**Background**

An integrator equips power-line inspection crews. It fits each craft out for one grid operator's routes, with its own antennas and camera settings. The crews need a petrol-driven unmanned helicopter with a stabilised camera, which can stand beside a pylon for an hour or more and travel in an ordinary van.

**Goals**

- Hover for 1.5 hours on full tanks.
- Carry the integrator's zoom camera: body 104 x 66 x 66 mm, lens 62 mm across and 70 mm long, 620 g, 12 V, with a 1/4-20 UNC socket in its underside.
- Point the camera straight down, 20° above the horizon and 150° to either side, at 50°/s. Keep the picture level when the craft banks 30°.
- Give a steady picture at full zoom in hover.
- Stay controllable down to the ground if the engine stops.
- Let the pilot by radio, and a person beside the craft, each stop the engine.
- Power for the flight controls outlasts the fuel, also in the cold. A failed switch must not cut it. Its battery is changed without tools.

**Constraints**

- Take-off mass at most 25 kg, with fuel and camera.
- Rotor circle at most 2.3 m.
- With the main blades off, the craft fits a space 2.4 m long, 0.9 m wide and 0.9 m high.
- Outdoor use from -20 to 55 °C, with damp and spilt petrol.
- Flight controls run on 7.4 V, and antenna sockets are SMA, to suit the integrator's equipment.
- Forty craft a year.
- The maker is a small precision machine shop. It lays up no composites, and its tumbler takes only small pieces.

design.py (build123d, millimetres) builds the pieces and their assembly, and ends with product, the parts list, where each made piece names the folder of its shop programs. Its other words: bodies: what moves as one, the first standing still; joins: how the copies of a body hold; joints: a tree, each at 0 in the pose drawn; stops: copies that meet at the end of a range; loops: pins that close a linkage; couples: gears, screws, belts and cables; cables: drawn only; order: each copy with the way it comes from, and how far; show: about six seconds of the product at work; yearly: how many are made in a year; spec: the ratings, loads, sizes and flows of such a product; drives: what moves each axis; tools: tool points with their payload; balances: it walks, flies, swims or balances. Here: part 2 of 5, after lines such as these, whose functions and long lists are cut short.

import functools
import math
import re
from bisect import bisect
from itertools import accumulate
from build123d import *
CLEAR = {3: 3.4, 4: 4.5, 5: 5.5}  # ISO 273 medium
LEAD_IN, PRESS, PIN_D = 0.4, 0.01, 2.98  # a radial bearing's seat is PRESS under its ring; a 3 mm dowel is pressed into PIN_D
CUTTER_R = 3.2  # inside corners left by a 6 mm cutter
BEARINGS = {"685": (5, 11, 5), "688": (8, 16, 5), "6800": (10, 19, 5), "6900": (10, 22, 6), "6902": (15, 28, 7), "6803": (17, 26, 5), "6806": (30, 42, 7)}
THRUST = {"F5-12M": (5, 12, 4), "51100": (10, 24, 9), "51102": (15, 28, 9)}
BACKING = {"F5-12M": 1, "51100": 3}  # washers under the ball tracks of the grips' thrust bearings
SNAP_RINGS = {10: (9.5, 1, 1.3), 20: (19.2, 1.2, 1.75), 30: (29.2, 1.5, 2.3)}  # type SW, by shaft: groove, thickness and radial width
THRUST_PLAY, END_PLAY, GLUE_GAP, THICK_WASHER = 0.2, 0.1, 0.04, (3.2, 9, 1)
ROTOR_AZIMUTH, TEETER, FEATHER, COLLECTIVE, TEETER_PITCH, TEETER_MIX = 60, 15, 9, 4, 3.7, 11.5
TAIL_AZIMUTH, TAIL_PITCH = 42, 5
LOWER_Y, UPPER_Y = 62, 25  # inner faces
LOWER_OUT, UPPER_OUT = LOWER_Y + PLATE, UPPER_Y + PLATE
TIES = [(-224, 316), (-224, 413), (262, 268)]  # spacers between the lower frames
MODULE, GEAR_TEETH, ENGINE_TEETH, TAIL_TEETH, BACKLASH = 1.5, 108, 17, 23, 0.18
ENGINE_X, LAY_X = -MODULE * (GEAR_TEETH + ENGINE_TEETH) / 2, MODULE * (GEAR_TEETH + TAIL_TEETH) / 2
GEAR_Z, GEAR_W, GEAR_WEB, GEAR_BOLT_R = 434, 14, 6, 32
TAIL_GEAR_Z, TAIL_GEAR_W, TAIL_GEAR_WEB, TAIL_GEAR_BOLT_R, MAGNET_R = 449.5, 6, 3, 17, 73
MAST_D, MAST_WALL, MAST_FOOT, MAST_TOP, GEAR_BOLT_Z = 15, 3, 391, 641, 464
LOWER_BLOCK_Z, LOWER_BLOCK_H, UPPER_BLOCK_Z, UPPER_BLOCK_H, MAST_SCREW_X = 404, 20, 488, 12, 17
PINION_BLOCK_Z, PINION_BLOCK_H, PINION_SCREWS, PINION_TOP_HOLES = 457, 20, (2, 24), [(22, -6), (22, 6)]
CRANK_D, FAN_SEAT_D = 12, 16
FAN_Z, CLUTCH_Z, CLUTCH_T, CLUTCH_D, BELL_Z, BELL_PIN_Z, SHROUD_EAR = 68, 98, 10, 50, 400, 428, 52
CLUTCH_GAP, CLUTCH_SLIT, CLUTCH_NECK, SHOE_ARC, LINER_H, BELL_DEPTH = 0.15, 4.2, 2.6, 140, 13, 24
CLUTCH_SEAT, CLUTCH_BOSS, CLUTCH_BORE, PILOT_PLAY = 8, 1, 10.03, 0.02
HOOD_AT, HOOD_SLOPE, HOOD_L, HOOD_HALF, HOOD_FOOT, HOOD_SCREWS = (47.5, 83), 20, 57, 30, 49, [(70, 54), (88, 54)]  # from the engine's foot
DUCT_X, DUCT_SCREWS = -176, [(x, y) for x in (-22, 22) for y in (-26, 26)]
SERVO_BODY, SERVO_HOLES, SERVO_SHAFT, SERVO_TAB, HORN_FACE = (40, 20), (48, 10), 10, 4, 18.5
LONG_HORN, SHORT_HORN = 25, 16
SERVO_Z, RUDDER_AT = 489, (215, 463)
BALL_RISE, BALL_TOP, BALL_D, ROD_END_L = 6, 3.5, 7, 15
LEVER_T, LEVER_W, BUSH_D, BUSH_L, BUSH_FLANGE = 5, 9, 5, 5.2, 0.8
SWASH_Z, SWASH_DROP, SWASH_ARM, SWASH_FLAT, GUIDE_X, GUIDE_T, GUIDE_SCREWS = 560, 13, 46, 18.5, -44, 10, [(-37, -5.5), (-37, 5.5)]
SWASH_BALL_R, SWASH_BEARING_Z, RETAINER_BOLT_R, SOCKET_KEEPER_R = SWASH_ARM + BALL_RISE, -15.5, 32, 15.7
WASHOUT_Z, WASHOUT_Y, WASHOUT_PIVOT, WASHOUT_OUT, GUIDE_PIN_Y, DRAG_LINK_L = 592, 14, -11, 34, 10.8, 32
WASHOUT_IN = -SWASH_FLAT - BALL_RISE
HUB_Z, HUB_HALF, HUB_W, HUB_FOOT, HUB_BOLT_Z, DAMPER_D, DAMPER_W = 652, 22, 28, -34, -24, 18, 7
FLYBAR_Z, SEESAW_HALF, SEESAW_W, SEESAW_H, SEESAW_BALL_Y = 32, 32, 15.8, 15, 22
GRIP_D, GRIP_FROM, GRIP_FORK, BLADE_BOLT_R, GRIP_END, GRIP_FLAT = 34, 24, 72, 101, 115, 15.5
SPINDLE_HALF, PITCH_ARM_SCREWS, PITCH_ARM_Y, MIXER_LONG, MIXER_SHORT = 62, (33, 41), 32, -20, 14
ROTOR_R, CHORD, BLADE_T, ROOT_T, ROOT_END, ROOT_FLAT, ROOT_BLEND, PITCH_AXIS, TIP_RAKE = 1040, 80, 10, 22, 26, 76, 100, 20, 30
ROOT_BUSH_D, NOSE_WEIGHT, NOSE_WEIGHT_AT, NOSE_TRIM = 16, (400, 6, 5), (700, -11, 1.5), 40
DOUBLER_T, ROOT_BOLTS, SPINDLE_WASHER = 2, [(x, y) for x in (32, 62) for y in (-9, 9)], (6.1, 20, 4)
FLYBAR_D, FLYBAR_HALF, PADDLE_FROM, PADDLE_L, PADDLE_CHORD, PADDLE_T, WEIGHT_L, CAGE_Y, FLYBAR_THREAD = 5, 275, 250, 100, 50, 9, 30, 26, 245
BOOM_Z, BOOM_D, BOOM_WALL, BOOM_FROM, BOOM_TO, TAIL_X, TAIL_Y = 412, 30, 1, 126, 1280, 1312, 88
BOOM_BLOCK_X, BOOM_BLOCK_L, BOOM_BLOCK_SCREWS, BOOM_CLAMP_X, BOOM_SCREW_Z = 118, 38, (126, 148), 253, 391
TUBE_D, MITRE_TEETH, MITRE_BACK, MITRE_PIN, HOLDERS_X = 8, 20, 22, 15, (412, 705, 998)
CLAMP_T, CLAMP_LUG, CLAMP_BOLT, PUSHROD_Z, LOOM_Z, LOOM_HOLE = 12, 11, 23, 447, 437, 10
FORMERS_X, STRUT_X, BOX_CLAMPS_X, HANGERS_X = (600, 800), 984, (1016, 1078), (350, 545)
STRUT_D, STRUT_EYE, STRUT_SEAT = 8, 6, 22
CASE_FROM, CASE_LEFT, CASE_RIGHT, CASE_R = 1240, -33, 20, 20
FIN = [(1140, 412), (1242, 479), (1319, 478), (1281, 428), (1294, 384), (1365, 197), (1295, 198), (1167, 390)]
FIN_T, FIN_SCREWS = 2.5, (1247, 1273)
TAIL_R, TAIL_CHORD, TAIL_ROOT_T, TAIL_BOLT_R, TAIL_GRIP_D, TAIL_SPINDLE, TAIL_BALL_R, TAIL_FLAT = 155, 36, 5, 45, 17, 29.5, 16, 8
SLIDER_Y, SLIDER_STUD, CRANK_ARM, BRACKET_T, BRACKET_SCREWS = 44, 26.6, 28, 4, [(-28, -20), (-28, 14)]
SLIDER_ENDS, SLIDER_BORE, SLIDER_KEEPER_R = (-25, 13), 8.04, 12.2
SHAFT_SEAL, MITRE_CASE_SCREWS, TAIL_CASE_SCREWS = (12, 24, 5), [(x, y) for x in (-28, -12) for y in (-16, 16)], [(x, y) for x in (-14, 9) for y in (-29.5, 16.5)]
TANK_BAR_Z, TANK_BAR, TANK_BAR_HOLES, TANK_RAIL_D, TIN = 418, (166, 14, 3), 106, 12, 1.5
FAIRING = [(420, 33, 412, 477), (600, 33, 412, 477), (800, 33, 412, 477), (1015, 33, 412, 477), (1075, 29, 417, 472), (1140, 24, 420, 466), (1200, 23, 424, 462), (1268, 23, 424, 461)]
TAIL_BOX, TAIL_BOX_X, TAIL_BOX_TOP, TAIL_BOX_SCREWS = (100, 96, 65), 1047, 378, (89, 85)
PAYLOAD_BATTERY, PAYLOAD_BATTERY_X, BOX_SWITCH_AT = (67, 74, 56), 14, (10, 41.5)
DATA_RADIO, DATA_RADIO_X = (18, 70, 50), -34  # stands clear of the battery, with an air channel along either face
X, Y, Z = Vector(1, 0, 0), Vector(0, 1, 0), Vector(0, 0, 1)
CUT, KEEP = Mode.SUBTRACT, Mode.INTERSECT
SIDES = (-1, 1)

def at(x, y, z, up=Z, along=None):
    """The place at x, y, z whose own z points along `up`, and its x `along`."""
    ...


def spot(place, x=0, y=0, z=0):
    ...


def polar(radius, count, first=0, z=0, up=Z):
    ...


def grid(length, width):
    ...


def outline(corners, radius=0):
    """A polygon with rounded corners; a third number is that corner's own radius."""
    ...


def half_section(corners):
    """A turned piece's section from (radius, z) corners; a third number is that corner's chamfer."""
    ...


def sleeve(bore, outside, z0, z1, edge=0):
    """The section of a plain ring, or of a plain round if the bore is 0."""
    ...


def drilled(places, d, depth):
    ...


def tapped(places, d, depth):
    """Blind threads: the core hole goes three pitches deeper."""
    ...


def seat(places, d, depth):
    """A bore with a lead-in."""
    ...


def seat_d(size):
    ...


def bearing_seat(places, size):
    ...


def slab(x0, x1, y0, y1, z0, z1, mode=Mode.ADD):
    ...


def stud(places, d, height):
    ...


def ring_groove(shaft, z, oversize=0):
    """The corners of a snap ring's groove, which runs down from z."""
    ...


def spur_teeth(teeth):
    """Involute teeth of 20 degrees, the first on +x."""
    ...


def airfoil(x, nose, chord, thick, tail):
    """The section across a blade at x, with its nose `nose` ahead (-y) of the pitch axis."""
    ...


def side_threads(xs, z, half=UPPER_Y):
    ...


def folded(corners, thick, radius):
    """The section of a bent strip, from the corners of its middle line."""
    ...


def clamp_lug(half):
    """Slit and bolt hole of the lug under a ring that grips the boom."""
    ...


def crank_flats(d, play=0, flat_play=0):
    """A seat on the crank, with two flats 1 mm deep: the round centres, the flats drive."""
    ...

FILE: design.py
@functools.cache
def make_fan_shroud():
    """Stays on the cool crankcase; its two spouts blow into the metal hoods."""
    r, half = 46, HOOD_HALF - 0.5
    with BuildPart() as shroud:
        for wall, mode in ((0, Mode.ADD), (2, CUT)):
            with BuildPart(mode=mode):
                stud([at(0, 0, 0)], 2 * (r - wall), 24 - wall)
                slab(-r - 0.5 - wall, r + 0.5 + wall, -half + wall, half - wall, 0, 15 - wall)
        for s in SIDES:
            slab(-6, 6, *sorted((s * 44.5, s * (SHROUD_EAR + 6))), 0, 3)
        drilled([at(0, s * SHROUD_EAR, 3) for s in SIDES], CLEAR[3], 3)
        drilled([at(0, 0, 24)], 72, 2)
    return shroud.part


HOOD = Pos(HOOD_AT[0], 0, HOOD_AT[1]) * Rot(0, HOOD_SLOPE, 0)
HOOD_FOLDS = [(s * (HOOD_HALF + TIN / 2), z) for s in SIDES for z in (HOOD_FOOT - HOOD_AT[1], -TIN / 2)[::-s]]


@functools.cache
def make_cylinder_hood():
    """A channel whose roof slopes down to the last fin and turns the air through them; x runs along the roof."""
    own = lambda x, z: tuple(spot(HOOD.inverse(), x, 0, z))[::2]
    foot = own(HOOD_AT[0], HOOD_FOOT)
    end = (HOOD_L, foot[1] + (HOOD_L - foot[0]) * math.tan(math.radians(HOOD_SLOPE)))
    with BuildPart() as hood:
        extrude(Plane.YZ * folded(HOOD_FOLDS, TIN, TIN), HOOD_L, dir=X)
        extrude(Plane.XZ * outline([(0, 1), (0, -8), (*foot, 3), (*end, 3), (HOOD_L, 1)]), 2 * HOOD_HALF, both=True, mode=KEEP)
        drilled([at(u, 2 * HOOD_HALF, v, Y) for u, v in (own(*point) for point in HOOD_SCREWS)], CLEAR[3], 4 * HOOD_HALF)
    return hood.part


@functools.cache
def make_air_duct():
    """Leads the cooling air down and aft, from under the engine mount."""
    rows = [(0, 0, 66, 42), (-3, 0, 66, 42), (-42, 20, 54, 44), (-122, 55, 27, 30)]
    with BuildPart() as duct:
        slab(-36, 36, -30, 30, -3, 0)
        for wall, mode in ((0, Mode.ADD), (1.8, CUT)):
            for z, x, length, width in rows:
                with BuildSketch(Plane((x, 0, z))):
                    RectangleRounded(length - 2 * wall, width - 2 * wall, 7 - wall)
            loft(ruled=True, mode=mode)
        drilled([at(x, y, 0) for x, y in DUCT_SCREWS], CLEAR[3], 3)
    return duct.part


@functools.cache
def make_clutch():
    """Two leading shoes on spring necks: they reach the liner at 3,900 rpm and grip with 10 N m at 9,000."""
    r, hub = CLUTCH_D / 2 - CLUTCH_GAP, 11
    neck = r - CLUTCH_NECK - CLUTCH_SLIT / 2
    with BuildPart() as clutch:
        with BuildSketch():
            Circle(r)
            for turn in (0, 180):
                with BuildSketch(mode=Mode.PRIVATE) as slit:
                    for radius, arc in ((hub, SHOE_ARC), (neck, 17)):
                        with BuildLine(mode=Mode.PRIVATE):
                            path = CenterArc((0, 0), radius, turn, arc)
                        SlotArc(path, CLUTCH_SLIT)
                    for angle, end in ((0, neck), (SHOE_ARC, r)):
                        with Locations(Rot(0, 0, turn + angle) * Pos((hub + end) / 2, 0)):
                            Rectangle(end - hub, CLUTCH_SLIT)
                add(slit.sketch, mode=CUT)
        extrude(amount=CLUTCH_T)
        stud([at(0, 0, CLUTCH_T)], 12.8, CLUTCH_BOSS)  # under the pilot bearing's inner ring
        extrude(crank_flats(CRANK_D, 0.1, 0.15), CLUTCH_SEAT + 0.5, mode=CUT)
        drilled([at(0, 0, CLUTCH_T + CLUTCH_BOSS)], CLUTCH_BORE, CLUTCH_T)
    return clutch.part


@functools.cache
def make_clutch_liner():
    with BuildPart() as liner:
        revolve(sleeve(CLUTCH_D, CLUTCH_D + 3.9, 0, LINER_H, LEAD_IN))
    return liner.part


@functools.cache
def make_clutch_bell():
    """The crank's pilot bearing slides into its roof, and centres the engine before the mount's screws are tightened."""
    r, top, roof, pilot = CLUTCH_D / 2, GEAR_Z - BELL_Z - 2, LINER_H + 1, (BEARINGS["6800"][1] + PILOT_PLAY) / 2
    with BuildPart() as bell:
        revolve(half_section([(r + 2, 0, LEAD_IN), (r + 4, 0), (r + 4, roof + 3, 1), (13, roof + 3), (13, roof + 9, 1), (10, roof + 9), (10, top, 1), (5, top, LEAD_IN),
                              (5, BELL_DEPTH), (7, BELL_DEPTH), (7, roof + 5.5), (pilot, roof + 5.5), (pilot, roof, 0.6), (r, roof), (r, LINER_H), (r + 2, LINER_H)]))
        drilled([at(10, 0, BELL_PIN_Z - BELL_Z, X)], 4, 20)
    return bell.part


ENGINE_PINION_Z, TAIL_PINION_Z = GEAR_Z - 0.5, TAIL_GEAR_Z - 0.5  # each is 1 mm wider than its gear


def pinion(teeth, level, width, foot):
    """Teeth from z = 0, which stands at `level`; the journal above them and the corners of its `foot` below."""
    shoulder, top = PINION_BLOCK_Z - level, PINION_BLOCK_Z + PINION_BLOCK_H + END_PLAY - level
    journal = (BEARINGS["6900"][0] + PRESS) / 2  # 10 m5
    with BuildPart() as shaft:
        extrude(spur_teeth(teeth), width)
        revolve(half_section([(0, width), (6.4, width), (6.4, shoulder), (journal, shoulder), (journal, top, LEAD_IN), (0, top)]))
        revolve(half_section(foot))
        tapped([at(0, 0, top)], 6, 12)
    return shaft.part


@functools.cache
def make_engine_pinion():
    end, shoulder = BELL_Z + BELL_DEPTH - ENGINE_PINION_Z, GEAR_Z - 2 - ENGINE_PINION_Z
    with BuildPart() as shaft:
        add(pinion(ENGINE_TEETH, ENGINE_PINION_Z, GEAR_W + 1, [(0, 0), (0, end), (4.99, end, LEAD_IN), (4.99, shoulder), (7, shoulder), (7, 0)]))
        drilled([at(10, 0, BELL_PIN_Z - ENGINE_PINION_Z, X)], 4, 20)
    return shaft.part


HALF_TOOTH = 180 / MITRE_TEETH


@functools.cache
def make_tail_pinion():
    end, shoulder, r = BOOM_Z + 8 - TAIL_PINION_Z, BOOM_Z + MITRE_BACK - TAIL_PINION_Z, SHAFT_SEAL[0] / 2
    with BuildPart() as shaft:
        add(pinion(TAIL_TEETH, TAIL_PINION_Z, TAIL_GEAR_W + 1, [(0, 0), (0, end), (3.99, end, LEAD_IN), (3.99, shoulder), (r, shoulder, 0.7), (r, 0)]))
        drilled([Rot(0, 0, HALF_TOOTH) * at(10, 0, BOOM_Z + MITRE_PIN - TAIL_PINION_Z, X)], 2.5, 20)
    return shaft.part


WEB_Z, SPRAG, MAGNET_BORE = (GEAR_W - GEAR_WEB) / 2, (20, 47), 5.9
SLEEVE_KEY, HUB_KEY = (7.6, 11.6, 6), (22, 25, 3)  # inner radius, outer radius and width of the keys of a CSK20PP
HUB_KEYWAY_R, SLEEVE_END = HUB_KEY[1] + 0.1, -3


@functools.cache
def sprag_key(inner, outer, width):
    with BuildPart() as bar:
        slab(inner, outer, -width / 2, width / 2, 0, GEAR_W)
    return bar.part


@functools.cache
def make_main_gear():
    with BuildPart() as gear:
        extrude(spur_teeth(GEAR_TEETH), GEAR_W)
        drilled([at(0, 0, GEAR_W), at(0, 0, 0, -Z)], 136, WEB_Z)
        drilled([at(0, 0, GEAR_W)], 54, GEAR_W)
        drilled(polar(GEAR_BOLT_R, 6, 30, GEAR_W), CLEAR[4], GEAR_W)
        drilled(polar(52, 6, 0, GEAR_W), 24, GEAR_W)
    return gear.part


SLEEVE_D, SLEEVE_FLANGE_D = 26, 42
SLEEVE_FLANGE_TOP = TAIL_GEAR_Z + TAIL_GEAR_W - TAIL_GEAR_WEB - GEAR_Z


@functools.cache
def make_tail_gear():
    """Fast to the mast, so that the tail rotor and the speed magnets keep turning in autorotation."""
    with BuildPart() as gear:
        extrude(spur_teeth(GEAR_TEETH), TAIL_GEAR_W)
        drilled([at(0, 0, 0, -Z)], SLEEVE_FLANGE_D + 1, TAIL_GEAR_W - TAIL_GEAR_WEB)
        seat([at(0, 0, TAIL_GEAR_W)], SLEEVE_D + 0.05, TAIL_GEAR_W)
        drilled(polar(TAIL_GEAR_BOLT_R, 4, 45 + ROTOR_AZIMUTH, TAIL_GEAR_W), CLEAR[3], TAIL_GEAR_W)
        drilled(polar(47, 6, 0, TAIL_GEAR_W), 38, TAIL_GEAR_W)
        drilled(polar(MAGNET_R, 2, 90, TAIL_GEAR_W), MAGNET_BORE, TAIL_GEAR_W)
    return gear.part


@functools.cache
def make_gear_hub():
    bore = (SPRAG[1] + GLUE_GAP) / 2
    with BuildPart() as hub:
        revolve(half_section([(21, -2), (37, -2, LEAD_IN), (37, WEB_Z), (26.97, WEB_Z), (26.97, GEAR_W, LEAD_IN), (bore, GEAR_W, LEAD_IN), (bore, 0), (21, 0)]))
        slab(0, HUB_KEYWAY_R, -HUB_KEY[2] / 2, HUB_KEY[2] / 2, -2, GEAR_W, CUT)
        drilled(polar(GEAR_BOLT_R, 6, 30, WEB_Z), 4, WEB_Z + 2)  # M4
    return hub.part


@functools.cache
def make_gear_sleeve():
    r, hub, flange, bolt = (SPRAG[0] - GLUE_GAP) / 2, SLEEVE_D / 2, SLEEVE_FLANGE_D / 2, GEAR_BOLT_Z - GEAR_Z
    with BuildPart() as bush:
        revolve(half_section([(7.5, SLEEVE_END, LEAD_IN), (r, SLEEVE_END, LEAD_IN), *ring_groove(SPRAG[0], 0, -GLUE_GAP)[::-1], (r, GEAR_W), (hub, GEAR_W), (hub, GEAR_W + 1),
                              (flange, GEAR_W + 1), (flange, SLEEVE_FLANGE_TOP), (hub, SLEEVE_FLANGE_TOP), (hub, bolt + 6, LEAD_IN), (7.5, bolt + 6, LEAD_IN)]))
        slab(0, hub, -SLEEVE_KEY[2] / 2, SLEEVE_KEY[2] / 2, SLEEVE_END, GEAR_W, CUT)  # the mast backs the key in this slot
        for s in SIDES:
            slab(*sorted((s * 11.5, s * 14)), -14, 14, bolt - 6, bolt + 7, CUT)
        drilled([at(14, 0, bolt, X)], 4.1, 28)
        drilled(polar(TAIL_GEAR_BOLT_R, 4, 45, SLEEVE_FLANGE_TOP), 3, SLEEVE_FLANGE_TOP - GEAR_W - 1)  # M3
    return bush.part


@functools.cache
def make_sprag_bearing():
    with BuildPart() as ring:
        revolve(sleeve(*SPRAG, 0, GEAR_W, 0.6))
        add([Rot(0, 0, ROTOR_AZIMUTH) * sprag_key(*SLEEVE_KEY), sprag_key(*HUB_KEY)], mode=CUT)
    return ring.part


@functools.cache
def make_mast():
    with BuildPart() as mast:
        revolve(sleeve(MAST_D - 2 * MAST_WALL, MAST_D, 0, MAST_TOP - MAST_FOOT))
        drilled([at(10, 0, z - MAST_FOOT, X) for z in (GEAR_BOLT_Z, HUB_Z + HUB_BOLT_Z)], 4.1, 20)
    return mast.part


@functools.cache
def make_mast_collar():
    with BuildPart() as collar:
        revolve(half_section([(7.5, 0), (9.5, 0), (9.5, 1), (17, 1, 0.5), (17, 11, 0.5), (7.5, 11)]))
        slab(0, 18, -0.6, 0.6, 0, 11, CUT)
        drilled([at(12.2, 17, 6, Y)], 7.6, 12)
        stud([at(12.2, 5, 6, Y)], 7, 4)  # its screw
        stud([at(12.2, -5, 6, Y)], 4, 10)
    return collar.part


@functools.cache
def make_mitre_gear():
    """Module 1, about the apex of its cones; the first tooth on +x."""
    cone, spur, lean = MITRE_TEETH / math.sqrt(2), math.radians(20), math.sqrt(0.5)
    involute = lambda r: math.tan(a := math.acos(min(cone * math.cos(spur) / r, 1))) - a
    flank = [(h, ((math.pi / 2 - 0.16) / 2 / cone + involute(cone) - involute(cone + h)) / lean) for h in (-1.25, -0.4, 0.3, 1)]
    star = [((MITRE_TEETH / 2 + h * lean) / (MITRE_TEETH / 2 - h * lean), 2 * math.pi * k / MITRE_TEETH + s * t) for k in range(MITRE_TEETH) for s in SIDES for h, t in flank[::-s]]
    with BuildPart() as gear:
        loft([Face(Wire.make_polygon([(z * r * math.cos(t), z * r * math.sin(t), z) for r, t in star])) for z in (5.5, 11.2)], ruled=True)
        revolve(half_section([(0, 7.6), (6, 7.6), (7.8, 5.8), (11.2, 8.8), (9, 11), (0, 11)]), mode=KEEP)
        revolve(half_section([(0, 11), (8, 11), (8, 19), (5.25, 19), (5.25, MITRE_BACK), (0, MITRE_BACK)]))
        drilled([at(0, 0, MITRE_BACK)], TUBE_D, MITRE_BACK)
        drilled([at(9, 0, MITRE_PIN, X)], 2.5, 18)
    return gear.part


# ---------------------------------------------------------------- servos, links and swashplate
@functools.cache
def make_servo():
    """About its output shaft, with the underside of the tabs on z = 0."""
    with BuildPart() as case:
        with BuildSketch(Plane((-SERVO_SHAFT, 0, -26))):
            RectangleRounded(*SERVO_BODY, 2.5)
        extrude(amount=38)
        with BuildSketch(Plane((-SERVO_SHAFT, 0, 0))):
            RectangleRounded(54, 18, 2)
            with Locations(*grid(*SERVO_HOLES)):
                Circle(CLEAR[3] / 2, mode=CUT)
        extrude(amount=SERVO_TAB)
        stud([at(0, 0, 12)], 13, 1.5)
        drilled([at(0, 0, 13.5)], 6.06, 6)
    return case.part


def horn(arm):
    with BuildPart() as output:
        with BuildSketch(Plane.XY.offset(HORN_FACE - 4.5)):
            Circle(5.5)
            with Locations((arm / 2, 0)):
                SlotCenterToCenter(arm, 8)
            with Locations((arm, 0)):
                Circle(3 / 2, mode=CUT)
        extrude(amount=4.5)
        stud([at(0, 0, 7.6)], 6, 7)
    return output.part


@functools.cache
def make_long_horn():
    return horn(LONG_HORN)


@functools.cache
def make_short_horn():
    return horn(SHORT_HORN)


@functools.cache
def make_link_ball():
    with BuildPart() as ball:
        with Locations((0, 0, BALL_RISE)):
            Sphere(BALL_D / 2)
        revolve(half_section([(0, 0), (3, 0), (3, 1), (2.1, 2.2), (2.1, BALL_RISE + BALL_TOP), (0, BALL_RISE + BALL_TOP)]))
        drilled([at(0, 0, 10)], 3.1, 10)
    return ball.part


@functools.cache
def make_rod_end():
    with BuildPart() as eye:
        with BuildSketch():
            Circle(5)
            with Locations((4, 0)):
                Rectangle(6, 5.5)
        extrude(amount=1.4, both=True)
        stud([at(6.5, 0, 0, X)], 5.5, ROD_END_L - 6.5)
        Sphere(BALL_D / 2 + 0.02, mode=CUT)
        drilled([at(ROD_END_L, 0, 0, X)], 3, 8)
    return eye.part


@functools.cache
def make_pivot_bush():
    r = BUSH_D / 2 - 0.02
    with BuildPart() as bush:
        revolve(half_section([(1.55, 0), (r, 0, 0.3), (r, BUSH_L), (3.75, BUSH_L), (3.75, BUSH_L + BUSH_FLANGE), (1.55, BUSH_L + BUSH_FLANGE)]))
    return bush.part


@functools.cache
def make_drag_link():
    """The hinged half of the links that turn the swashplate and the tail's pitch yoke."""
    with BuildPart() as eye:
        extrude(outline([(-4.5, -4.5, 4.4), (6, -4.5, 3), (14, -3, 0), (14, 3, 0), (6, 4.5, 3), (-4.5, 4.5, 4.4)]), LEVER_T / 2, both=True)
        drilled([at(0, 0, LEVER_T)], BUSH_D, 2 * LEVER_T)
        tapped([at(14, 0, 0, X)], 3, 8.5)
    return eye.part


@functools.cache
def make_swash_inner_ring():
    bore, journal, end = 12.98, 15 + PRESS / 2, -19.5
    with BuildPart() as ring:
        revolve(half_section([(bore, 4.5, LEAD_IN), (19.5, 4.5, LEAD_IN), (19.5, -5, LEAD_IN), (16.5, -5), (16.5, -8.5), (journal, -8.5), *ring_groove(30, SWASH_BEARING_Z, PRESS),
                              (journal, end, LEAD_IN), (11.5, end), (11.5, -4.5), (bore, -4.5)]))
        with BuildSketch():
            Circle(22)
            Rectangle(2 * SWASH_FLAT, 2 * SWASH_FLAT, mode=CUT)
        extrude(amount=5, both=True, mode=CUT)
        drilled(polar(SWASH_FLAT, 4, up=X), 3, 7)  # M3
        tapped(polar(SOCKET_KEEPER_R, 2, 45, 4.5), 3, 6.5)
    return ring.part


GUIDE_BOSS = 27


@functools.cache
def make_swash_outer_ring():
    with BuildPart() as ring:
        with BuildSketch() as shape:
            Circle(25)
            with PolarLocations(SWASH_ARM - 12, 3):
                Rectangle(24, LEVER_W)
            with Locations((6 - GUIDE_BOSS, 0)):
                RectangleRounded(12, 18, 1)
            fillet([v for v in shape.vertices() if abs(math.hypot(v.X, v.Y) - 25) < 0.01 and v.X > -20], CUTTER_R)
        extrude(amount=4.5, both=True)
        drilled([at(0, 0, 4.5)], 39, 9)
        bearing_seat([at(0, 0, 4.5)], "6806")
        tapped(polar(SWASH_ARM, 3, up=X), 3, 6)
        drilled(polar(RETAINER_BOLT_R, 3, z=4.5), 3, 9)  # M3
        drilled([at(-GUIDE_BOSS, 0, 0, -X)], PIN_D, GUIDE_BOSS - 20)
    return ring.part


@functools.cache
def make_swash_retainer():
    """Shuts the bearing's outer ring into the swashplate; a snap ring keeps the inner one."""
    with BuildPart() as plate:
        with BuildSketch() as shape:
            Circle(25)
            with PolarLocations(RETAINER_BOLT_R - 6, 3):
                SlotCenterToCenter(12, LEVER_W)
            fillet([v for v in shape.vertices() if abs(math.hypot(v.X, v.Y) - 25) < 0.01], CUTTER_R)
            Circle(19.5, mode=CUT)
            with PolarLocations(RETAINER_BOLT_R, 3):
                Circle(CLEAR[3] / 2, mode=CUT)
        extrude(amount=2)
    return plate.part


@functools.cache
def snap_ring(shaft):
    """Its upper face lies on z = 0."""
    groove, thick, width = SNAP_RINGS[shaft]
    with BuildPart() as clip:
        revolve(sleeve(groove, groove + 2 * width, -thick, 0), revolution_arc=345)
    return clip.part


@functools.cache
def make_swash_ball():
    with BuildPart() as ball:
        Sphere(11)
        Box(30, 30, 12, mode=KEEP)
        drilled([at(0, 0, 7)], MAST_D + 0.07, 14)  # 15 E10
    return ball.part


@functools.cache
def make_swash_socket():
    with BuildPart() as ring:
        revolve(sleeve(0, 26, -4.5, 4.5, 0.3))
        Sphere(11.02, mode=CUT)
    return ring.part


@functools.cache
def make_swash_guide():
    foot = SWASH_Z - SWASH_DROP - UPPER_BLOCK_Z - UPPER_BLOCK_H
    with BuildPart() as guide:
        with BuildSketch():
            add(outline([(-9.5, 0, 0), (9.5, 0, 0), (9.5, 14, 6), (6.5, 24, 6), (6.5, foot + 20, 2), (-6.5, foot + 20, 2), (-6.5, 24, 6), (-9.5, 14, 6)]))
            with Locations((0, foot + 5)):
                SlotOverall(44, 3.8, rotation=90, mode=CUT)
        extrude(amount=GUIDE_T)
        drilled([at(0, foot + 20, GUIDE_T / 2, Y)], BALL_D + 0.1, 38)
        tapped([at(y, 0, x - GUIDE_X, -Y) for x, y in GUIDE_SCREWS], 3, 9)
    return guide.part


@functools.cache
def make_guide_ball():
    with BuildPart() as ball:
        Sphere(BALL_D / 2)
        drilled([at(0, 0, BALL_D)], 3.06, 2 * BALL_D)
    return ball.part


@functools.cache
def make_washout_base():
    with BuildPart() as base:
        with BuildSketch():
            RectangleRounded(31, 2 * WASHOUT_Y, 1)
        extrude(amount=5, both=True)
        seat([at(0, 0, 5), at(0, 0, -5, -Z)], MAST_D + 0.05, 5)
        drilled([at(0, s * GUIDE_PIN_Y, 5) for s in SIDES], 3.2, 10)
        tapped([at(s * WASHOUT_PIVOT, s * WASHOUT_Y, 0, s * Y) for s in SIDES], 3, 7)
    return base.part


WASHOUT_BOSS = WASHOUT_Y - LEVER_T / 2  # from the arm's inner face to the drag link


@functools.cache
def make_washout_arm():
    """About its pivot; the boss for the drag link points to -z."""
    inner, outer = WASHOUT_IN - WASHOUT_PIVOT, WASHOUT_OUT - WASHOUT_PIVOT
    with BuildPart() as arm:
        with BuildSketch():
            with Locations(((inner + outer) / 2, 0)):
                SlotCenterToCenter(outer - inner, LEVER_W)
        extrude(amount=LEVER_T)
        stud([at(inner, 0, 0, -Z)], 7, WASHOUT_BOSS)
        drilled([at(0, 0, LEVER_T)], BUSH_D, LEVER_T)
        drilled([at(outer, 0, LEVER_T)], 3, LEVER_T)
        tapped([at(inner, 0, -WASHOUT_BOSS, -Z)], 3, 7)
    return arm.part


# ---------------------------------------------------------------- rotor head
@functools.cache
def make_rotor_hub():
    r, ear = HUB_W / 2, SEESAW_W / 2 + 0.1
    floor = FLYBAR_Z - SEESAW_H / 2 / math.cos(math.radians(TEETER)) - r * math.tan(math.radians(TEETER))  # the seesaw's stop
    with BuildPart() as hub:
        half = [(r, HUB_FOOT, 1), (r, floor, 0), (7, floor, 5.2), (7, FLYBAR_Z + 7, 6.5)]
        extrude(Plane.YZ * outline(half + [(-y, z, f) for y, z, f in half[::-1]]), ear + LEVER_T, both=True)
        stud([at(-HUB_HALF, 0, 0, X)], HUB_W - 1, 2 * HUB_HALF)
        slab(-ear, ear, -r, r, floor, FLYBAR_Z + 8, CUT)
        drilled([at(HUB_HALF, 0, 0, X)], 11, 2 * HUB_HALF)
        seat([at(s * HUB_HALF, 0, 0, s * X) for s in SIDES], DAMPER_D, DAMPER_W)
        drilled([at(20, 0, FLYBAR_Z, X)], BUSH_D, 40)
        seat([at(0, 0, HUB_FOOT, -Z)], MAST_D, MAST_TOP - HUB_Z - HUB_FOOT)
        drilled([at(20, 0, HUB_BOLT_Z, X)], 4.1, 40)
        drilled([at(0, s * GUIDE_PIN_Y, HUB_FOOT, -Z) for s in SIDES], PIN_D, 13)
    return hub.part


@functools.cache
def make_damper():
    with BuildPart() as rubber:
        revolve(sleeve(9.8, DAMPER_D + 0.2, 0, DAMPER_W + 0.8, 0.8))
    return rubber.part


@functools.cache
def make_spindle():
    with BuildPart() as spindle:
        revolve(sleeve(0, 10, -SPINDLE_HALF, SPINDLE_HALF, LEAD_IN))
        tapped([at(0, 0, s * SPINDLE_HALF, s * Z) for s in SIDES], 6, 18)
    return spindle.part


@functools.cache
def make_spindle_washer():  # takes the 7 kN of blade and grip from the thrust bearing to the screw, at 56 MPa of shear
    with BuildPart() as washer:
        revolve(sleeve(*SPINDLE_WASHER[:2], 0, SPINDLE_WASHER[2], LEAD_IN))
    return washer.part


@functools.cache
def make_backing_washer():  # bridges the radial bearing's seat under the thrust bearing's ball track
    return ring(12, THRUST["51100"][1], BACKING["51100"])

@functools.cache
def make_grip_spacer():
    with BuildPart() as spacer:
        revolve(half_section([(5.05, 0), (8, 0), (8, 1), (6.4, 1), (6.4, 1.5), (5.05, 1.5)]))
    return spacer.part


BLADE_GRIP = (GRIP_D, GRIP_FROM, "6800", "51100", 15, SPINDLE_HALF, GRIP_END)


def grip_stations(start, bearing, thrust, spindle):
    """Along a grip: where its inner bearing, its outer bearing and the washer under its thrust bearing begin."""
    shoulder = spindle - THRUST[thrust][2] - BACKING[thrust]
    return start - 0.5, shoulder - 0.5 - BEARINGS[bearing][2], shoulder


def grip_section(d, start, bearing, thrust, web_bore, spindle, end):
    """The turned blank of a blade grip: a bearing's seat on each side of a web, and the thrust bearing's shoulder beyond."""
    inner, outer, shoulder = grip_stations(start, bearing, thrust, spindle)
    r, wide, web = seat_d(bearing) / 2, seat_d(thrust) / 2, inner + BEARINGS[bearing][2]
    return half_section([(r, start, LEAD_IN), (d / 2, start, 1), (d / 2, end), (wide, end), (wide, shoulder), (r, shoulder), (r, outer), (web_bore / 2, outer), (web_bore / 2, web), (r, web)])


def grip(blank, fork, bolt_r, slot, flat, bolt):
    """A blade grip along z, measured from the shaft; its blade bolt lies along y, its pitch flat at +x."""
    d, start, *_, spindle, end = blank
    with BuildPart() as body:
        revolve(grip_section(*blank))
        tip = [(-d / 2 - 1, 0, 0), (d / 2 + 1, 0, 0), (d / 2 + 1, bolt_r - d / 4, 0), (d / 4, end, d / 4), (-d / 4, end, d / 4), (-d / 2 - 1, bolt_r - d / 4, 0)]
        extrude(Plane.XZ * outline(tip), d, both=True, mode=KEEP)
        slab(-d, d, -slot / 2, slot / 2, fork, end + 1, CUT)
        for s in SIDES:
            slab(-d, d, *sorted((s * (d / 2 - 0.8), s * d)), bolt_r - 1.6 * bolt, end + 1, CUT)
        slab(flat, d, -d, d, start - 1, 0.75 * spindle, CUT)
        drilled([at(0, d, bolt_r, Y)], bolt + 0.1, 2 * d)
    return body.part


@functools.cache
def make_blade_grip():
    with BuildPart() as body:
        add(grip(BLADE_GRIP, GRIP_FORK, BLADE_BOLT_R, ROOT_T, GRIP_FLAT, 6))
        drilled([at(GRIP_FLAT, 0, z, X) for z in PITCH_ARM_SCREWS], 3, 9)  # M3
    return body.part


@functools.cache
def make_pitch_arm():
    y0, y1 = -GRIP_FLAT, -GRIP_FLAT - 6.5
    with BuildPart() as arm:
        extrude(outline([(45, y0, 0), (45, y1, 1), (26, y1, 4), (8, -PITCH_ARM_Y, 3), (-5, -PITCH_ARM_Y, 1), (-5, -23, 3), (7, -23, 4), (25, y0, 0)]), 4, both=True)
        drilled([at(x, y1, 0, -Y) for x in PITCH_ARM_SCREWS], CLEAR[3], 6.5)
        drilled([at(0, -PITCH_ARM_Y, 0, -Y)], 3, 9)  # M3
    return arm.part


@functools.cache
def make_mixer():
    with BuildPart() as lever:
        with BuildSketch():
            with Locations(((MIXER_LONG + MIXER_SHORT) / 2, 0)):
                SlotCenterToCenter(MIXER_SHORT - MIXER_LONG, LEVER_W)
            Circle(BUSH_D / 2, mode=CUT)
            with Locations((MIXER_LONG, 0), (MIXER_SHORT, 0)):
                Circle(3 / 2, mode=CUT)  # M3
        extrude(amount=LEVER_T)
    return lever.part


@functools.cache
def make_seesaw():
    ends = [at(0, s * SEESAW_HALF, 0, s * Y) for s in SIDES]
    with BuildPart() as beam:
        with BuildSketch(Plane.XZ):
            Rectangle(SEESAW_W, SEESAW_H)
        extrude(amount=SEESAW_HALF, both=True)
        drilled(ends, 5.6, SEESAW_HALF)
        drilled(ends, 8.5, 6)
        bearing_seat(ends, "685")
        drilled([at(s * SEESAW_W / 2, y, 0, s * X) for s in SIDES for y in (0, s * SEESAW_BALL_Y)], 3, SEESAW_W / 2)  # M3
    return beam.part


@functools.cache
def make_flybar():
    with BuildPart() as rod:
        revolve(sleeve(0, FLYBAR_D, -FLYBAR_HALF, FLYBAR_HALF, LEAD_IN))
    return rod.part


CAGE_FROM = SEESAW_HALF + 0.5


@functools.cache
def make_flybar_arm():
    y0, y1, x = CAGE_FROM, CAGE_FROM + 10, WASHOUT_OUT
    with BuildPart() as arm:
        extrude(outline([(-6, y0, 1), (19, y0, 4), (x - 6, CAGE_Y, 2), (x + 4.5, CAGE_Y, 1), (x + 4.5, CAGE_Y + 7, 2), (x - 4, CAGE_Y + 7, 4), (20, y1 - 3, 4), (9, y1, 4), (-6, y1, 1)]), 5.5, both=True)
        drilled([at(0, y1, 0, Y)], FLYBAR_D, 10)
        drilled([at(0, y0 + 5, 5.5)], 3, 5.5)  # M3
        drilled([at(x, CAGE_Y, 0, -Y)], 3, 7)
    return arm.part


@functools.cache
def make_flybar_weight():
    with BuildPart() as weight:
        revolve(sleeve(FLYBAR_D + 0.1, 12, 0, WEIGHT_L, 1))
        drilled([at(6, 0, WEIGHT_L / 2, X)], 3, 6)  # M3
    return weight.part


@functools.cache
def make_paddle():
    with BuildPart() as paddle:
        half = [(-14, 2.2, 2.5), (0, PADDLE_T / 2 + 0.6, 40), (PADDLE_CHORD - 14, 0.6, 0)]
        extrude(Plane.YZ * outline(half + [(y, -z, r) for y, z, r in half[::-1]]), PADDLE_L, dir=X)
        drilled([at(0, 0, 0, -X)], 5.3, FLYBAR_HALF - PADDLE_FROM + 2)
        drilled([at(0, 0, 0, -X)], 5.92, 9.5)  # for a heat-set M5 insert
    return paddle.part


def blade(span, chord, thick, root_t, end, flat, neck, blend, nose, tail, bore):
    """From its bolt along +x, the leading edge at -y: a flat root runs out into the airfoil, outward and toward the trailing edge."""
    r, back = nose - 0.2, chord - nose
    both_sides = lambda half: outline(half + [(u, -z) for u, z in half[::-1]])
    with BuildPart() as root:
        extrude(Plane.XZ * both_sides([(-end - 0.2, root_t / 2), (flat, root_t / 2), (blend + flat, tail / 4)]), chord, both=True)
        extrude(Plane.YZ * both_sides([(-chord, root_t), (2 * nose - back, root_t), (nose, root_t / 2), (back + 0.3, tail / 4)]), span, both=True, mode=KEEP)
    with BuildPart() as wing:
        extrude(airfoil(-end - 0.2, nose, chord + 0.5, thick, tail), span + end + 0.2, dir=X)
        add(root.part)
        plan = [(-end, -r, r - 0.5), (span + 1, -r, 0), (span + 1, back, 0), (blend, back, chord / 2), (neck, r, chord / 4), (-end, r, r - 0.5)]
        extrude(outline(plan), root_t, both=True, mode=KEEP)
        drilled([at(0, 0, root_t)], bore, 2 * root_t)
    return wing.part


ROOT_WOOD, ROOT_NECK = ROOT_T - 2 * DOUBLER_T, 10
NOSE_GROOVE = (NOSE_WEIGHT_AT[0] - NOSE_WEIGHT[0] / 2 - NOSE_TRIM, NOSE_WEIGHT_AT[0] + NOSE_WEIGHT[0] / 2)


@functools.cache
def make_main_blade():  # routed ash
    span, back = ROTOR_R - BLADE_BOLT_R, CHORD - PITCH_AXIS
    with BuildPart() as wing:
        add(blade(span, CHORD, BLADE_T, ROOT_WOOD, ROOT_END, ROOT_FLAT, ROOT_NECK, ROOT_BLEND, PITCH_AXIS, 2, ROOT_BUSH_D))
        extrude(outline([(span + 1, -PITCH_AXIS), (span + 1, back + 1), (span - TIP_RAKE, back + 1)]), BLADE_T, both=True, mode=CUT)
        with BuildSketch(Plane((sum(NOSE_GROOVE) / 2, *NOSE_WEIGHT_AT[1:]))):  # groove in the underside; the weight's epoxy fills it flush
            SlotCenterToCenter(NOSE_GROOVE[1] - NOSE_GROOVE[0], NOSE_WEIGHT[1] + 0.2)
        extrude(amount=-BLADE_T, mode=CUT)
        drilled([at(x, y, ROOT_T) for x, y in ROOT_BOLTS], 4.1, 2 * ROOT_T)
    return wing.part


@functools.cache
def make_root_doubler():
    """One on each face takes the blade's 6.8 kN off the bush. The glue passes it to the wood at 0.9 MPa; the four bolts alone bear 13 kN."""
    r = PITCH_AXIS - 0.5
    with BuildPart() as plate:
        with BuildSketch():
            add(outline([(-ROOT_END, -r, r - 0.1), (ROOT_FLAT - 2, -r), (ROOT_FLAT - 2, r), (-ROOT_END, r, r - 0.1)], 8))
            Circle(ROOT_BUSH_D / 2, mode=CUT)
            with Locations(*ROOT_BOLTS):
                Circle(4.2 / 2, mode=CUT)
        extrude(amount=DOUBLER_T)
    return plate.part


@functools.cache
def make_nose_weight():
    """Brings the outer sections' centre of mass to 32% of the chord. It also balances the rotor: both blades come from one board,
    and each weight is sawn up to NOSE_TRIM longer or shorter until their moments about the mast agree within 0.2 g m."""
    length, width, thick = NOSE_WEIGHT
    with BuildPart() as bar:
        Box(width, thick, length)
    return bar.part


@functools.cache
def make_root_bush():
    with BuildPart() as bush:
        revolve(sleeve(6.1, ROOT_BUSH_D - 0.1, -ROOT_T / 2, ROOT_T / 2, LEAD_IN))
    return bush.part


# ---------------------------------------------------------------- boom and tail
BOOM_BORE = BOOM_D + 0.1
JAW_CUT, BLOCK_JAW_X, CASE_JAW_X = 2, 12, -44  # a saw cut across the end of each blind slit frees the clamp's jaw
BOOM_KEYS = (BOOM_FROM + 11, BOOM_TO - 20)  # locating screws, from the right; the rear hole is drilled through the tail case once its mesh is set


@functools.cache
def make_boom():
    with BuildPart() as tube:
        revolve(sleeve(BOOM_D - 2 * BOOM_WALL, BOOM_D, 0, BOOM_TO - BOOM_FROM))
        drilled([at(BOOM_D, 0, x - BOOM_FROM, X) for x in BOOM_KEYS], 3.1, BOOM_D)
    return tube.part


@functools.cache
def make_tail_tube():
    """Aluminium, so that it grows with the boom; ground to take its five bearings with retaining compound."""
    length = TAIL_X - LAY_X
    with BuildPart() as tube:
        revolve(sleeve(TUBE_D - 2, TUBE_D - GLUE_GAP, 8, length - 8))
        drilled([at(TUBE_D, 0, z, X) for z in (MITRE_PIN, length - MITRE_PIN)], 2.5, 2 * TUBE_D)
    return tube.part


@functools.cache
def make_bearing_holder():
    with BuildPart() as rubber:
        revolve(half_section([(6.5, -4), (14.1, -4, 1), (14.1, 4, 1), (7.9, 4), (7.9, -2.5), (6.5, -2.5)]))
    return rubber.part


def boom_grip(bore_from, end, screws, slit_from, clamp_x):
    """In a block between the upper frames, about the boom's axis: its bore, a slit on the left side and the threads."""
    seat([at(end, 0, 0, X)], BOOM_BORE, end - bore_from)
    with Locations(((slit_from + end + 6) / 2 + 0.8, -UPPER_Y / 2, 0)):
        Box(end + 6 - slit_from - 1.6, UPPER_Y, 3.2, mode=CUT)
    drilled([at(slit_from + 1.6, -UPPER_Y, 0, -Y)], 3.2, UPPER_Y)
    drilled([at(clamp_x, -20, BLOCK_ABOVE)], CLEAR[3], BLOCK_ABOVE)
    tapped([at(clamp_x, -20, 0)], 3, 11)
    side_threads(screws, BOOM_SCREW_Z - BOOM_Z)


BLOCK_ABOVE, BLOCK_BELOW, BOOM_BLOCK_CLAMP = 21, 27, 30
MITRE_CASE_NOSE, MITRE_CASE_HALF, MITRE_CASE_FLOOR, MITRE_CASE_STEP, SEAL_TOP = -34.5, 20, -16, 3, 29


@functools.cache
def make_boom_block(sawn=True):
    """Its nose is the grease case of the front mitre gears: a shaft seal closes it above and a cover below."""
    apex = LAY_X - BOOM_BLOCK_X
    half = [(BOOM_BLOCK_L, UPPER_Y, 1), (0, UPPER_Y, 3), (-8, MITRE_CASE_HALF, 8.5), (MITRE_CASE_NOSE, MITRE_CASE_HALF, 4)]
    with BuildPart() as block:
        extrude(Pos(0, 0, -BLOCK_BELOW) * outline(half + [(x, -y, r) for x, y, r in half[::-1]]), BLOCK_BELOW + BLOCK_ABOVE, dir=Z)
        slab(MITRE_CASE_NOSE, MITRE_CASE_STEP, -UPPER_Y, UPPER_Y, -BLOCK_BELOW, MITRE_CASE_FLOOR, CUT)
        stud([at(apex, 0, BLOCK_ABOVE)], SHAFT_SEAL[1] + 4, SEAL_TOP - BLOCK_ABOVE)
        extrude(Pos(0, 0, MITRE_CASE_FLOOR) * outline([(-32, -12.5), (0, -12.5), (0, 12.5), (-32, 12.5)], 5.2), -2 * MITRE_CASE_FLOOR, dir=Z, mode=CUT)
        seat([at(apex, 0, SEAL_TOP)], SHAFT_SEAL[1], SEAL_TOP)
        tapped([at(x, y, MITRE_CASE_FLOOR, -Z) for x, y in MITRE_CASE_SCREWS], 3, 6)
        boom_grip(BOOM_FROM - BOOM_BLOCK_X, BOOM_BLOCK_L, [x - BOOM_BLOCK_X for x in BOOM_BLOCK_SCREWS], BLOCK_JAW_X, BOOM_BLOCK_CLAMP)
        if sawn:
            slab(BLOCK_JAW_X, BLOCK_JAW_X + JAW_CUT, -UPPER_Y, UPPER_Y, 0, BLOCK_ABOVE, CUT)
        drilled([at(BOOM_BLOCK_L, 0, 0, X)], seat_d("688"), BOOM_BLOCK_L - apex - MITRE_BACK)
        drilled([at(BOOM_BLOCK_L, 0, 0, X)], 13, BOOM_BLOCK_L + 1)
        drilled([at(BOOM_KEYS[0] - BOOM_BLOCK_X, UPPER_Y, 0, Y)], 3, 12)  # M3
    return block.part


def gear_cover(x0, x1, y0, y1, screws):
    """Bedded in sealant over a chamber that is half filled with grease."""
    with BuildPart() as cover:
        with BuildSketch():
            add(outline([(x0, y0), (x1, y0), (x1, y1), (x0, y1)], 4))
            with Locations(*screws):
                Circle(CLEAR[3] / 2, mode=CUT)
        extrude(amount=TIN)
    return cover.part


@functools.cache
def make_mitre_cover():
    return gear_cover(MITRE_CASE_NOSE, MITRE_CASE_STEP - 0.5, -MITRE_CASE_HALF, MITRE_CASE_HALF, MITRE_CASE_SCREWS)


@functools.cache
def make_tail_case_cover():
    return gear_cover(-21.5, CASE_R - 3, CASE_LEFT, CASE_RIGHT, TAIL_CASE_SCREWS)


@functools.cache
def make_boom_clamp():
    with BuildPart() as block:
        with BuildSketch(Plane.YZ):
            with Locations((0, (BLOCK_ABOVE - BLOCK_BELOW) / 2)):
                RectangleRounded(2 * UPPER_Y, BLOCK_ABOVE + BLOCK_BELOW, 2)
        extrude(amount=CLAMP_T / 2, both=True)
        boom_grip(-CLAMP_T / 2, CLAMP_T / 2, [0], -CLAMP_T, 0)
    return block.part


def boom_ring(crown):
    """Grips the boom along z; with a crown it also carries the fairing and guides pushrod and looms."""
    r = BOOM_D / 2 + 4
    with BuildPart() as ring:
        with BuildSketch() as shape:
            Circle(r)
            add(outline([(-CLAMP_LUG, 0, 0), (-CLAMP_LUG, -30, 2), (CLAMP_LUG, -30, 2), (CLAMP_LUG, 0, 0)]))
            if crown:
                add(outline([(-7, 0, 0), (7, 0, 0), (7, crown, 3), (-7, crown, 3)]))
            fillet([v for v in shape.vertices() if abs(math.hypot(v.X, v.Y) - r) < 0.01 and v.Y], CUTTER_R)
            Circle(BOOM_BORE / 2, mode=CUT)
        extrude(amount=CLAMP_T / 2, both=True)
        clamp_lug(CLAMP_T)
        drilled([at(0, -CLAMP_BOLT, 0, -X)], 4, CLAMP_LUG)  # M4
        if crown:
            drilled([at(0, PUSHROD_Z + 1 - BOOM_Z, CLAMP_T)], 8, 2 * CLAMP_T)
            drilled([at(0, LOOM_Z - BOOM_Z, CLAMP_T)], LOOM_HOLE, 2 * CLAMP_T)
            tapped([at(0, crown, 0, Y)], 4, 9)
    return ring.part


@functools.cache
def make_fairing_former():
    return boom_ring(FAIRING[1][3] - BOOM_Z)


@functools.cache
def make_box_clamp():
    return boom_ring(0)


STRUT_RUN = Vector(STRUT_X - TIES[2][0], LOWER_OUT - CLAMP_LUG, BOOM_Z - CLAMP_BOLT - TIES[2][1])  # of the left strut, from eye to eye
STRUT_LEAN = math.degrees(math.asin(STRUT_RUN.Y / STRUT_RUN.length))


@functools.cache
def make_strut():
    with BuildPart() as tube:
        revolve(sleeve(STRUT_D - 2, STRUT_D, STRUT_SEAT, STRUT_RUN.length - STRUT_SEAT))
    return tube.part


@functools.cache
def make_strut_end():
    socket = Rot(0, -STRUT_LEAN, 0)
    with BuildPart() as end:
        with BuildSketch():
            with Locations((7, 0)):
                SlotCenterToCenter(14, 12)
        extrude(amount=STRUT_EYE / 2, both=True)
        stud([socket * at(15, 0, 0, X)], 12.5, 27)
        drilled([socket * at(42, 0, 0, X)], STRUT_D + 0.2, 42 - STRUT_SEAT)
        drilled([at(0, 0, STRUT_EYE)], CLEAR[4], 2 * STRUT_EYE)
    return end.part


CASE_CLAMP, CHAMBER_FLOOR = (-58, -21), 13  # x and z of the clamp screw


@functools.cache
def make_tail_case(sawn=True):
    """About the point where boom and tail shaft meet. The boom ends 2 mm short of its bore's floor: the case slides on it until the mesh is right."""
    front, boom_end, r = CASE_FROM - TAIL_X, BOOM_TO - TAIL_X, CASE_R
    with BuildPart() as case:
        side = [(front, -26, 2), (boom_end - 6, -26, 4), (boom_end + 4, -r, 6), (r, -r, r - 0.5), (r, r, 3), (front, r, 2)]
        extrude(Plane.XZ.offset(-CASE_RIGHT) * outline(side), CASE_RIGHT - CASE_LEFT)
        with BuildSketch(Plane.XY.offset(-CHAMBER_FLOOR)):  # the gears' chamber
            add(outline([(-19.5, CASE_LEFT + 7), (13, CASE_LEFT + 7), (13, 13), (-19.5, 13)], 5.2))
        extrude(amount=CHAMBER_FLOOR + r, mode=CUT)
        tapped([at(x, y, r) for x, y in TAIL_CASE_SCREWS], 3, 6)
        seat([at(front, 0, 0, -X)], BOOM_BORE, boom_end - front + 2)
        drilled([at(front, 0, 0, -X)], seat_d("688"), -MITRE_BACK - front)
        drilled([at(front, 0, 0, -X), at(0, CASE_RIGHT, 0, Y), at(0, CASE_LEFT, 0, -Y)], 13, 12)
        drilled([at(-MITRE_BACK, 0, 0, -X)], 13, 6)
        bearing_seat([at(0, CASE_RIGHT, 0, Y), at(0, CASE_LEFT, 0, -Y)], "688")
        with BuildSketch():
            with Locations((front + 12, 0)):
                SlotOverall(36, 3.2)
        extrude(amount=-30, mode=CUT)
        if sawn:
            slab(CASE_JAW_X, CASE_JAW_X + JAW_CUT, 0, CASE_RIGHT, -30, r, CUT)
        drilled([at(CASE_CLAMP[0], CASE_RIGHT, CASE_CLAMP[1], Y)], CLEAR[3], CASE_RIGHT)
        drilled([at(CASE_CLAMP[0], 0, CASE_CLAMP[1], Y)], 3, 12)  # M3
        drilled([at(CASE_CLAMP[0], 0, CASE_CLAMP[1], Y)], 2.5, 14)
        drilled([at(BOOM_KEYS[1] - TAIL_X, CASE_RIGHT, 0, Y)], 3, 8)
        tapped([at(x - TAIL_X, CASE_LEFT, 0, -Y) for x in FIN_SCREWS], 3, 8.5)
        tapped([at(x, y, r) for x, y in BRACKET_SCREWS], 3, 7)
    return case.part


@functools.cache
def make_fin():
    with BuildPart() as fin:
        with BuildSketch():
            add(outline([(x - TAIL_X, z - BOOM_Z, 5 if k == 3 else 2) for k, (x, z) in enumerate(FIN)]))
            with Locations(*[(x - TAIL_X, 0) for x in FIN_SCREWS]):
                Circle(CLEAR[3] / 2, mode=CUT)
        extrude(amount=FIN_T)
    return fin.part


@functools.cache
def make_tail_spacer():
    with BuildPart() as spacer:
        revolve(sleeve(TUBE_D + 0.1, 10.5, 0, -MITRE_BACK - CASE_LEFT - BEARINGS["688"][2]))
    return spacer.part


TAIL_PIN_TURN = TAIL_AZIMUTH - HALF_TOOTH


@functools.cache
def make_tail_shaft():
    r, end = TUBE_D / 2, TAIL_Y + 8
    with BuildPart() as shaft:
        revolve(half_section([(0, CASE_LEFT + 0.2), (r, CASE_LEFT + 0.2, LEAD_IN), (r, CASE_RIGHT), (5.25, CASE_RIGHT), (5.25, CASE_RIGHT + 2), (r - 0.01, CASE_RIGHT + 2), (r - 0.01, end, LEAD_IN),
                              (1.2, end), (0, end - 1.2)]))
        tapped([at(0, 0, CASE_LEFT + 0.2, -Z)], 4, 8.5)
        drilled([at(0, 6, TAIL_Y, Y)], 2.5, 12)
        drilled([Rot(0, 0, TAIL_PIN_TURN) * at(6, 0, -MITRE_PIN, X)], 2.5, 12)
    return shaft.part


@functools.cache
def make_tail_hub():
    half = [(0, TAIL_SPINDLE + END_PLAY), (2.5, TAIL_SPINDLE + END_PLAY, 0.3), (2.5, 8), (3.4, 8), (3.4, 7), (8, 7, 1)]
    with BuildPart() as hub:
        revolve(half_section(half + [(c[0], -c[1], *c[2:]) for c in half[::-1]]))
        tapped([at(0, 0, s * (TAIL_SPINDLE + END_PLAY), s * Z) for s in SIDES], 3, 8.5)
        drilled([at(0, 9, 0, Y)], TUBE_D, 18)
        drilled([at(9, 0, 0, X)], 2.5, 18)
    return hub.part


TAIL_FORK, TAIL_BUSH = 36, (6.5, 2.5)
TAIL_GRIP = (TAIL_GRIP_D, 8.5, "685", "F5-12M", 8, TAIL_SPINDLE, TAIL_BOLT_R + 6)


@functools.cache
def make_tail_grip():
    with BuildPart() as body:
        add(grip(TAIL_GRIP, TAIL_FORK, TAIL_BOLT_R, TAIL_ROOT_T, TAIL_FLAT, 3))
        drilled([at(TAIL_FLAT, 0, TAIL_BALL_R, X)], 3, 6)  # M3
    return body.part


@functools.cache
def make_tail_blade():
    return blade(TAIL_R - TAIL_BOLT_R, TAIL_CHORD, 4.5, TAIL_ROOT_T, 7.8, 10, 5, 34, 8, 1, 3.1)


@functools.cache
def make_tail_bush():  # one on each face of the root fills the grip's bore, so that the bolt is in shear
    d, length = TAIL_BUSH
    with BuildPart() as bush:
        revolve(sleeve(3.1, d, 0, length))
    return bush.part


TAIL_LINK_Y, TAIL_LINK_X, YOKE_BORE = TAIL_FLAT + BALL_RISE, TAIL_BALL_R - LEVER_T / 2 - 0.1, 10 + GLUE_GAP
YOKE_RISE = TAIL_Y - DRAG_LINK_L - SLIDER_Y  # from the slider's bearing to the links' pivots


@functools.cache
def make_pitch_yoke():
    x, y = TAIL_LINK_X, TAIL_LINK_Y
    half = [(3, -8, CUTTER_R), (3, -y - 4, 2), (x, -y - 4, 1), (x, -y + 5, 1), (8.5, -4, CUTTER_R), (8.5, 8, 6)]
    with BuildPart() as yoke:
        extrude(outline(half + [(-a, -b, r) for a, b, r in half]), 4, both=True)
        stud([at(0, 0, 4)], 12.5, YOKE_RISE - 5.5)
        seat([at(0, 0, YOKE_RISE - 1.5)], YOKE_BORE, YOKE_RISE + 2.5)
        tapped([at(s * x, -s * y, 0, s * X) for s in SIDES], 3, 7)
    return yoke.part


@functools.cache
def make_slider_sleeve():
    """Long, so that the stud's offset push doesn't cock it. Bearing and yoke go on without a press, which would close its bore."""
    (low, high), r = SLIDER_ENDS, SLIDER_BORE / 2
    with BuildPart() as bush:
        revolve(half_section([(r, high), (6.25, high, 0.5), (6.25, 3.5), (5, 3.5), *ring_groove(10, -YOKE_RISE - 4), (5, low, 0.3), (r, low, 0.3)]))
    return bush.part


SLIDER_LUG = 18


@functools.cache
def make_slider_ring():
    """The blades pull its bearing against the shoulder; two washers shut the seat on the boom's side."""
    with BuildPart() as ring:
        with BuildSketch() as shape:
            add(outline([(-19.5, 0, 4.5), (0, -15.2, 12), (19.5, 0, 4.5), (0, 15.2, 12)]))
            add(outline([(-4, 0, 0), (4, 0, 0), (4, SLIDER_LUG, 1), (-4, SLIDER_LUG, 1)]))
            fillet([v for v in shape.vertices() if abs(abs(v.X) - 4) < 0.01 and v.Y < 12], CUTTER_R)
        extrude(amount=3.5, both=True)
        drilled([at(0, 0, 3.5)], 16.5, 7)
        bearing_seat([at(0, 0, 3.5)], "6800")
        drilled(polar(SLIDER_KEEPER_R, 2, z=3.5), 3, 7)  # M3
        tapped([at(0, SLIDER_LUG, 0, Y)], 3, 5.5)
    return ring.part


@functools.cache
def make_ball_stud():
    rise = SLIDER_STUD - SLIDER_LUG
    with BuildPart() as pin:
        revolve(half_section([(0, -4.5), (1.5, -4.5), (1.5, 0), (2.75, 0), (2.75, 3), (1.25, 4), (1.25, rise), (0, rise)]))
        with Locations((0, 0, rise)):
            Sphere(2.47)
    return pin.part


@functools.cache
def make_crank_bracket():
    with BuildPart() as bracket:
        with BuildSketch():
            with Locations((-CRANK_ARM, (SLIDER_Y + BRACKET_SCREWS[0][1]) / 2)):
                SlotCenterToCenter(SLIDER_Y - BRACKET_SCREWS[0][1], 12, rotation=90)
            with Locations(*BRACKET_SCREWS):
                Circle(CLEAR[3] / 2, mode=CUT)
            with Locations((-CRANK_ARM, SLIDER_Y)):
                Circle(3 / 2, mode=CUT)  # M3
        extrude(amount=BRACKET_T)
        drilled([at(x, y, BRACKET_T) for x, y in BRACKET_SCREWS], 6, 2)
    return bracket.part


@functools.cache
def make_bellcrank():
    w = LEVER_W / 2
    with BuildPart() as crank:
        with BuildSketch():
            add(outline([(-w, w), (-w, -SLIDER_Y - w), (w, -SLIDER_Y - w), (w, -w, 8), (CRANK_ARM + w, -w), (CRANK_ARM + w, w)], w - 0.1))
            with Locations((0, 0), (CRANK_ARM, 0)):
                Circle(BUSH_D / 2, mode=CUT)
            with Locations((0, -SLIDER_Y)):
                Circle(3 / 2, mode=CUT)  # M3
        extrude(amount=LEVER_T)
    return crank.part


PUSHROD_L = TAIL_X - CRANK_ARM - RUDDER_AT[0] - 16


@functools.cache
def make_pushrod():
    with BuildPart() as rod:
        revolve(sleeve(0, 3, -PUSHROD_L, 0))
    return rod.part


BOX_WALL, BOX_LID, BOX_EAR, WHIP_PORT = 2, 3, 3, (6, 32)
BOX_VENT, BOX_VENT_PITCH, LID_VENT_X, WALL_VENTS_AT, WALL_VENT_PITCH = (22, 5), 26, -14, (-24, 49), 8
BATTERY_STOP = (4, 3, 7)


def corner_bosses(holes, z0, height):
    """Pillars in a box's corners, for heat-set M3 inserts at one end."""
    stud([at(x, y, z0) for x, y in grid(*holes)], 8.5, height)


def vent_rows(*rows_x):
    """Places of three slots across the tail box at each x."""
    return [(x, k * BOX_VENT_PITCH) for x in rows_x for k in (-1, 0, 1)]


@functools.cache
def make_tail_box():
    length, width, height = TAIL_BOX
    with BuildPart() as tub:
        with BuildSketch():
            RectangleRounded(length, width, 4)
        extrude(amount=height)
        with BuildSketch(Plane.XY.offset(BOX_WALL)):
            RectangleRounded(length - 2 * BOX_WALL, width - 2 * BOX_WALL, 2)
        extrude(amount=height, mode=CUT)
        corner_bosses(TAIL_BOX_SCREWS, 0, height)
        drilled([at(x, y, height) for x, y in grid(*TAIL_BOX_SCREWS)], 4, 7)
        drilled([at(-length / 2, *WHIP_PORT, -X)], 6.5, BOX_WALL)  # SMA socket
        for s in SIDES:  # ribs beside the battery
            slab(-20, -4, *sorted((s * (PAYLOAD_BATTERY[1] / 2 + 0.3), s * (width / 2 - 1))), 1, 7)
        with Locations(*[(PAYLOAD_BATTERY_X - PAYLOAD_BATTERY[0] / 2 - 0.3, s * BOX_VENT_PITCH / 2) for s in SIDES]):  # stops keep the battery off the radio
            Box(*BATTERY_STOP, align=(Align.MAX, Align.CENTER, Align.MIN))
        with BuildSketch():  # drain, and vents under the radio's two air channels
            with Locations((16, -42)):
                SlotOverall(20, 5)
            with Locations(*vent_rows(*[DATA_RADIO_X + s * (DATA_RADIO[0] + BOX_VENT[1]) / 2 for s in SIDES])):
                SlotOverall(*BOX_VENT, rotation=90)
        extrude(amount=BOX_WALL, mode=CUT)
        with BuildSketch(Plane.XZ.offset(-width / 2)):  # vents high in the right wall
            with Locations(WALL_VENTS_AT), GridLocations(WALL_VENT_PITCH, 0, 4, 1):
                SlotOverall(*BOX_VENT, rotation=90)
        extrude(amount=BOX_WALL, mode=CUT)
    return tub.part


BOX_CABLE_HOLE, PAD_BOSS = (-32, 28), 3.5


@functools.cache
def make_tail_box_lid():
    bolt = BOOM_Z - CLAMP_BOLT - TAIL_BOX_TOP
    with BuildPart() as lid:
        with BuildSketch():
            RectangleRounded(*TAIL_BOX[:2], 4)
            with Locations(*grid(*TAIL_BOX_SCREWS)):
                Circle(CLEAR[3] / 2, mode=CUT)
            with Locations(BOX_CABLE_HOLE):
                SlotOverall(16, 8, mode=CUT)
            with Locations(*vent_rows(LID_VENT_X)):  # vents under the fairing
                SlotOverall(*BOX_VENT, rotation=90, mode=CUT)
            with Locations(BOX_SWITCH_AT):
                Circle(6.4 / 2, mode=CUT)
        extrude(amount=BOX_LID)
        slab(PAYLOAD_BATTERY_X - 21, PAYLOAD_BATTERY_X + 21, -21, 21, -PAD_BOSS, 0)  # presses a foam pad on the battery
        for x in [x - TAIL_BOX_X for x in BOX_CLAMPS_X]:
            for s in SIDES:
                extrude(Plane.XZ.offset(s * (CLAMP_LUG + BOX_EAR / 2)) * outline([(x - 12, 1, 0), (x + 12, 1, 0), (x + 5, bolt + 5.5, 3), (x - 5, bolt + 5.5, 3)]), BOX_EAR / 2, both=True)
            drilled([at(x, 20, bolt, Y)], CLEAR[4], 40)
    return lid.part
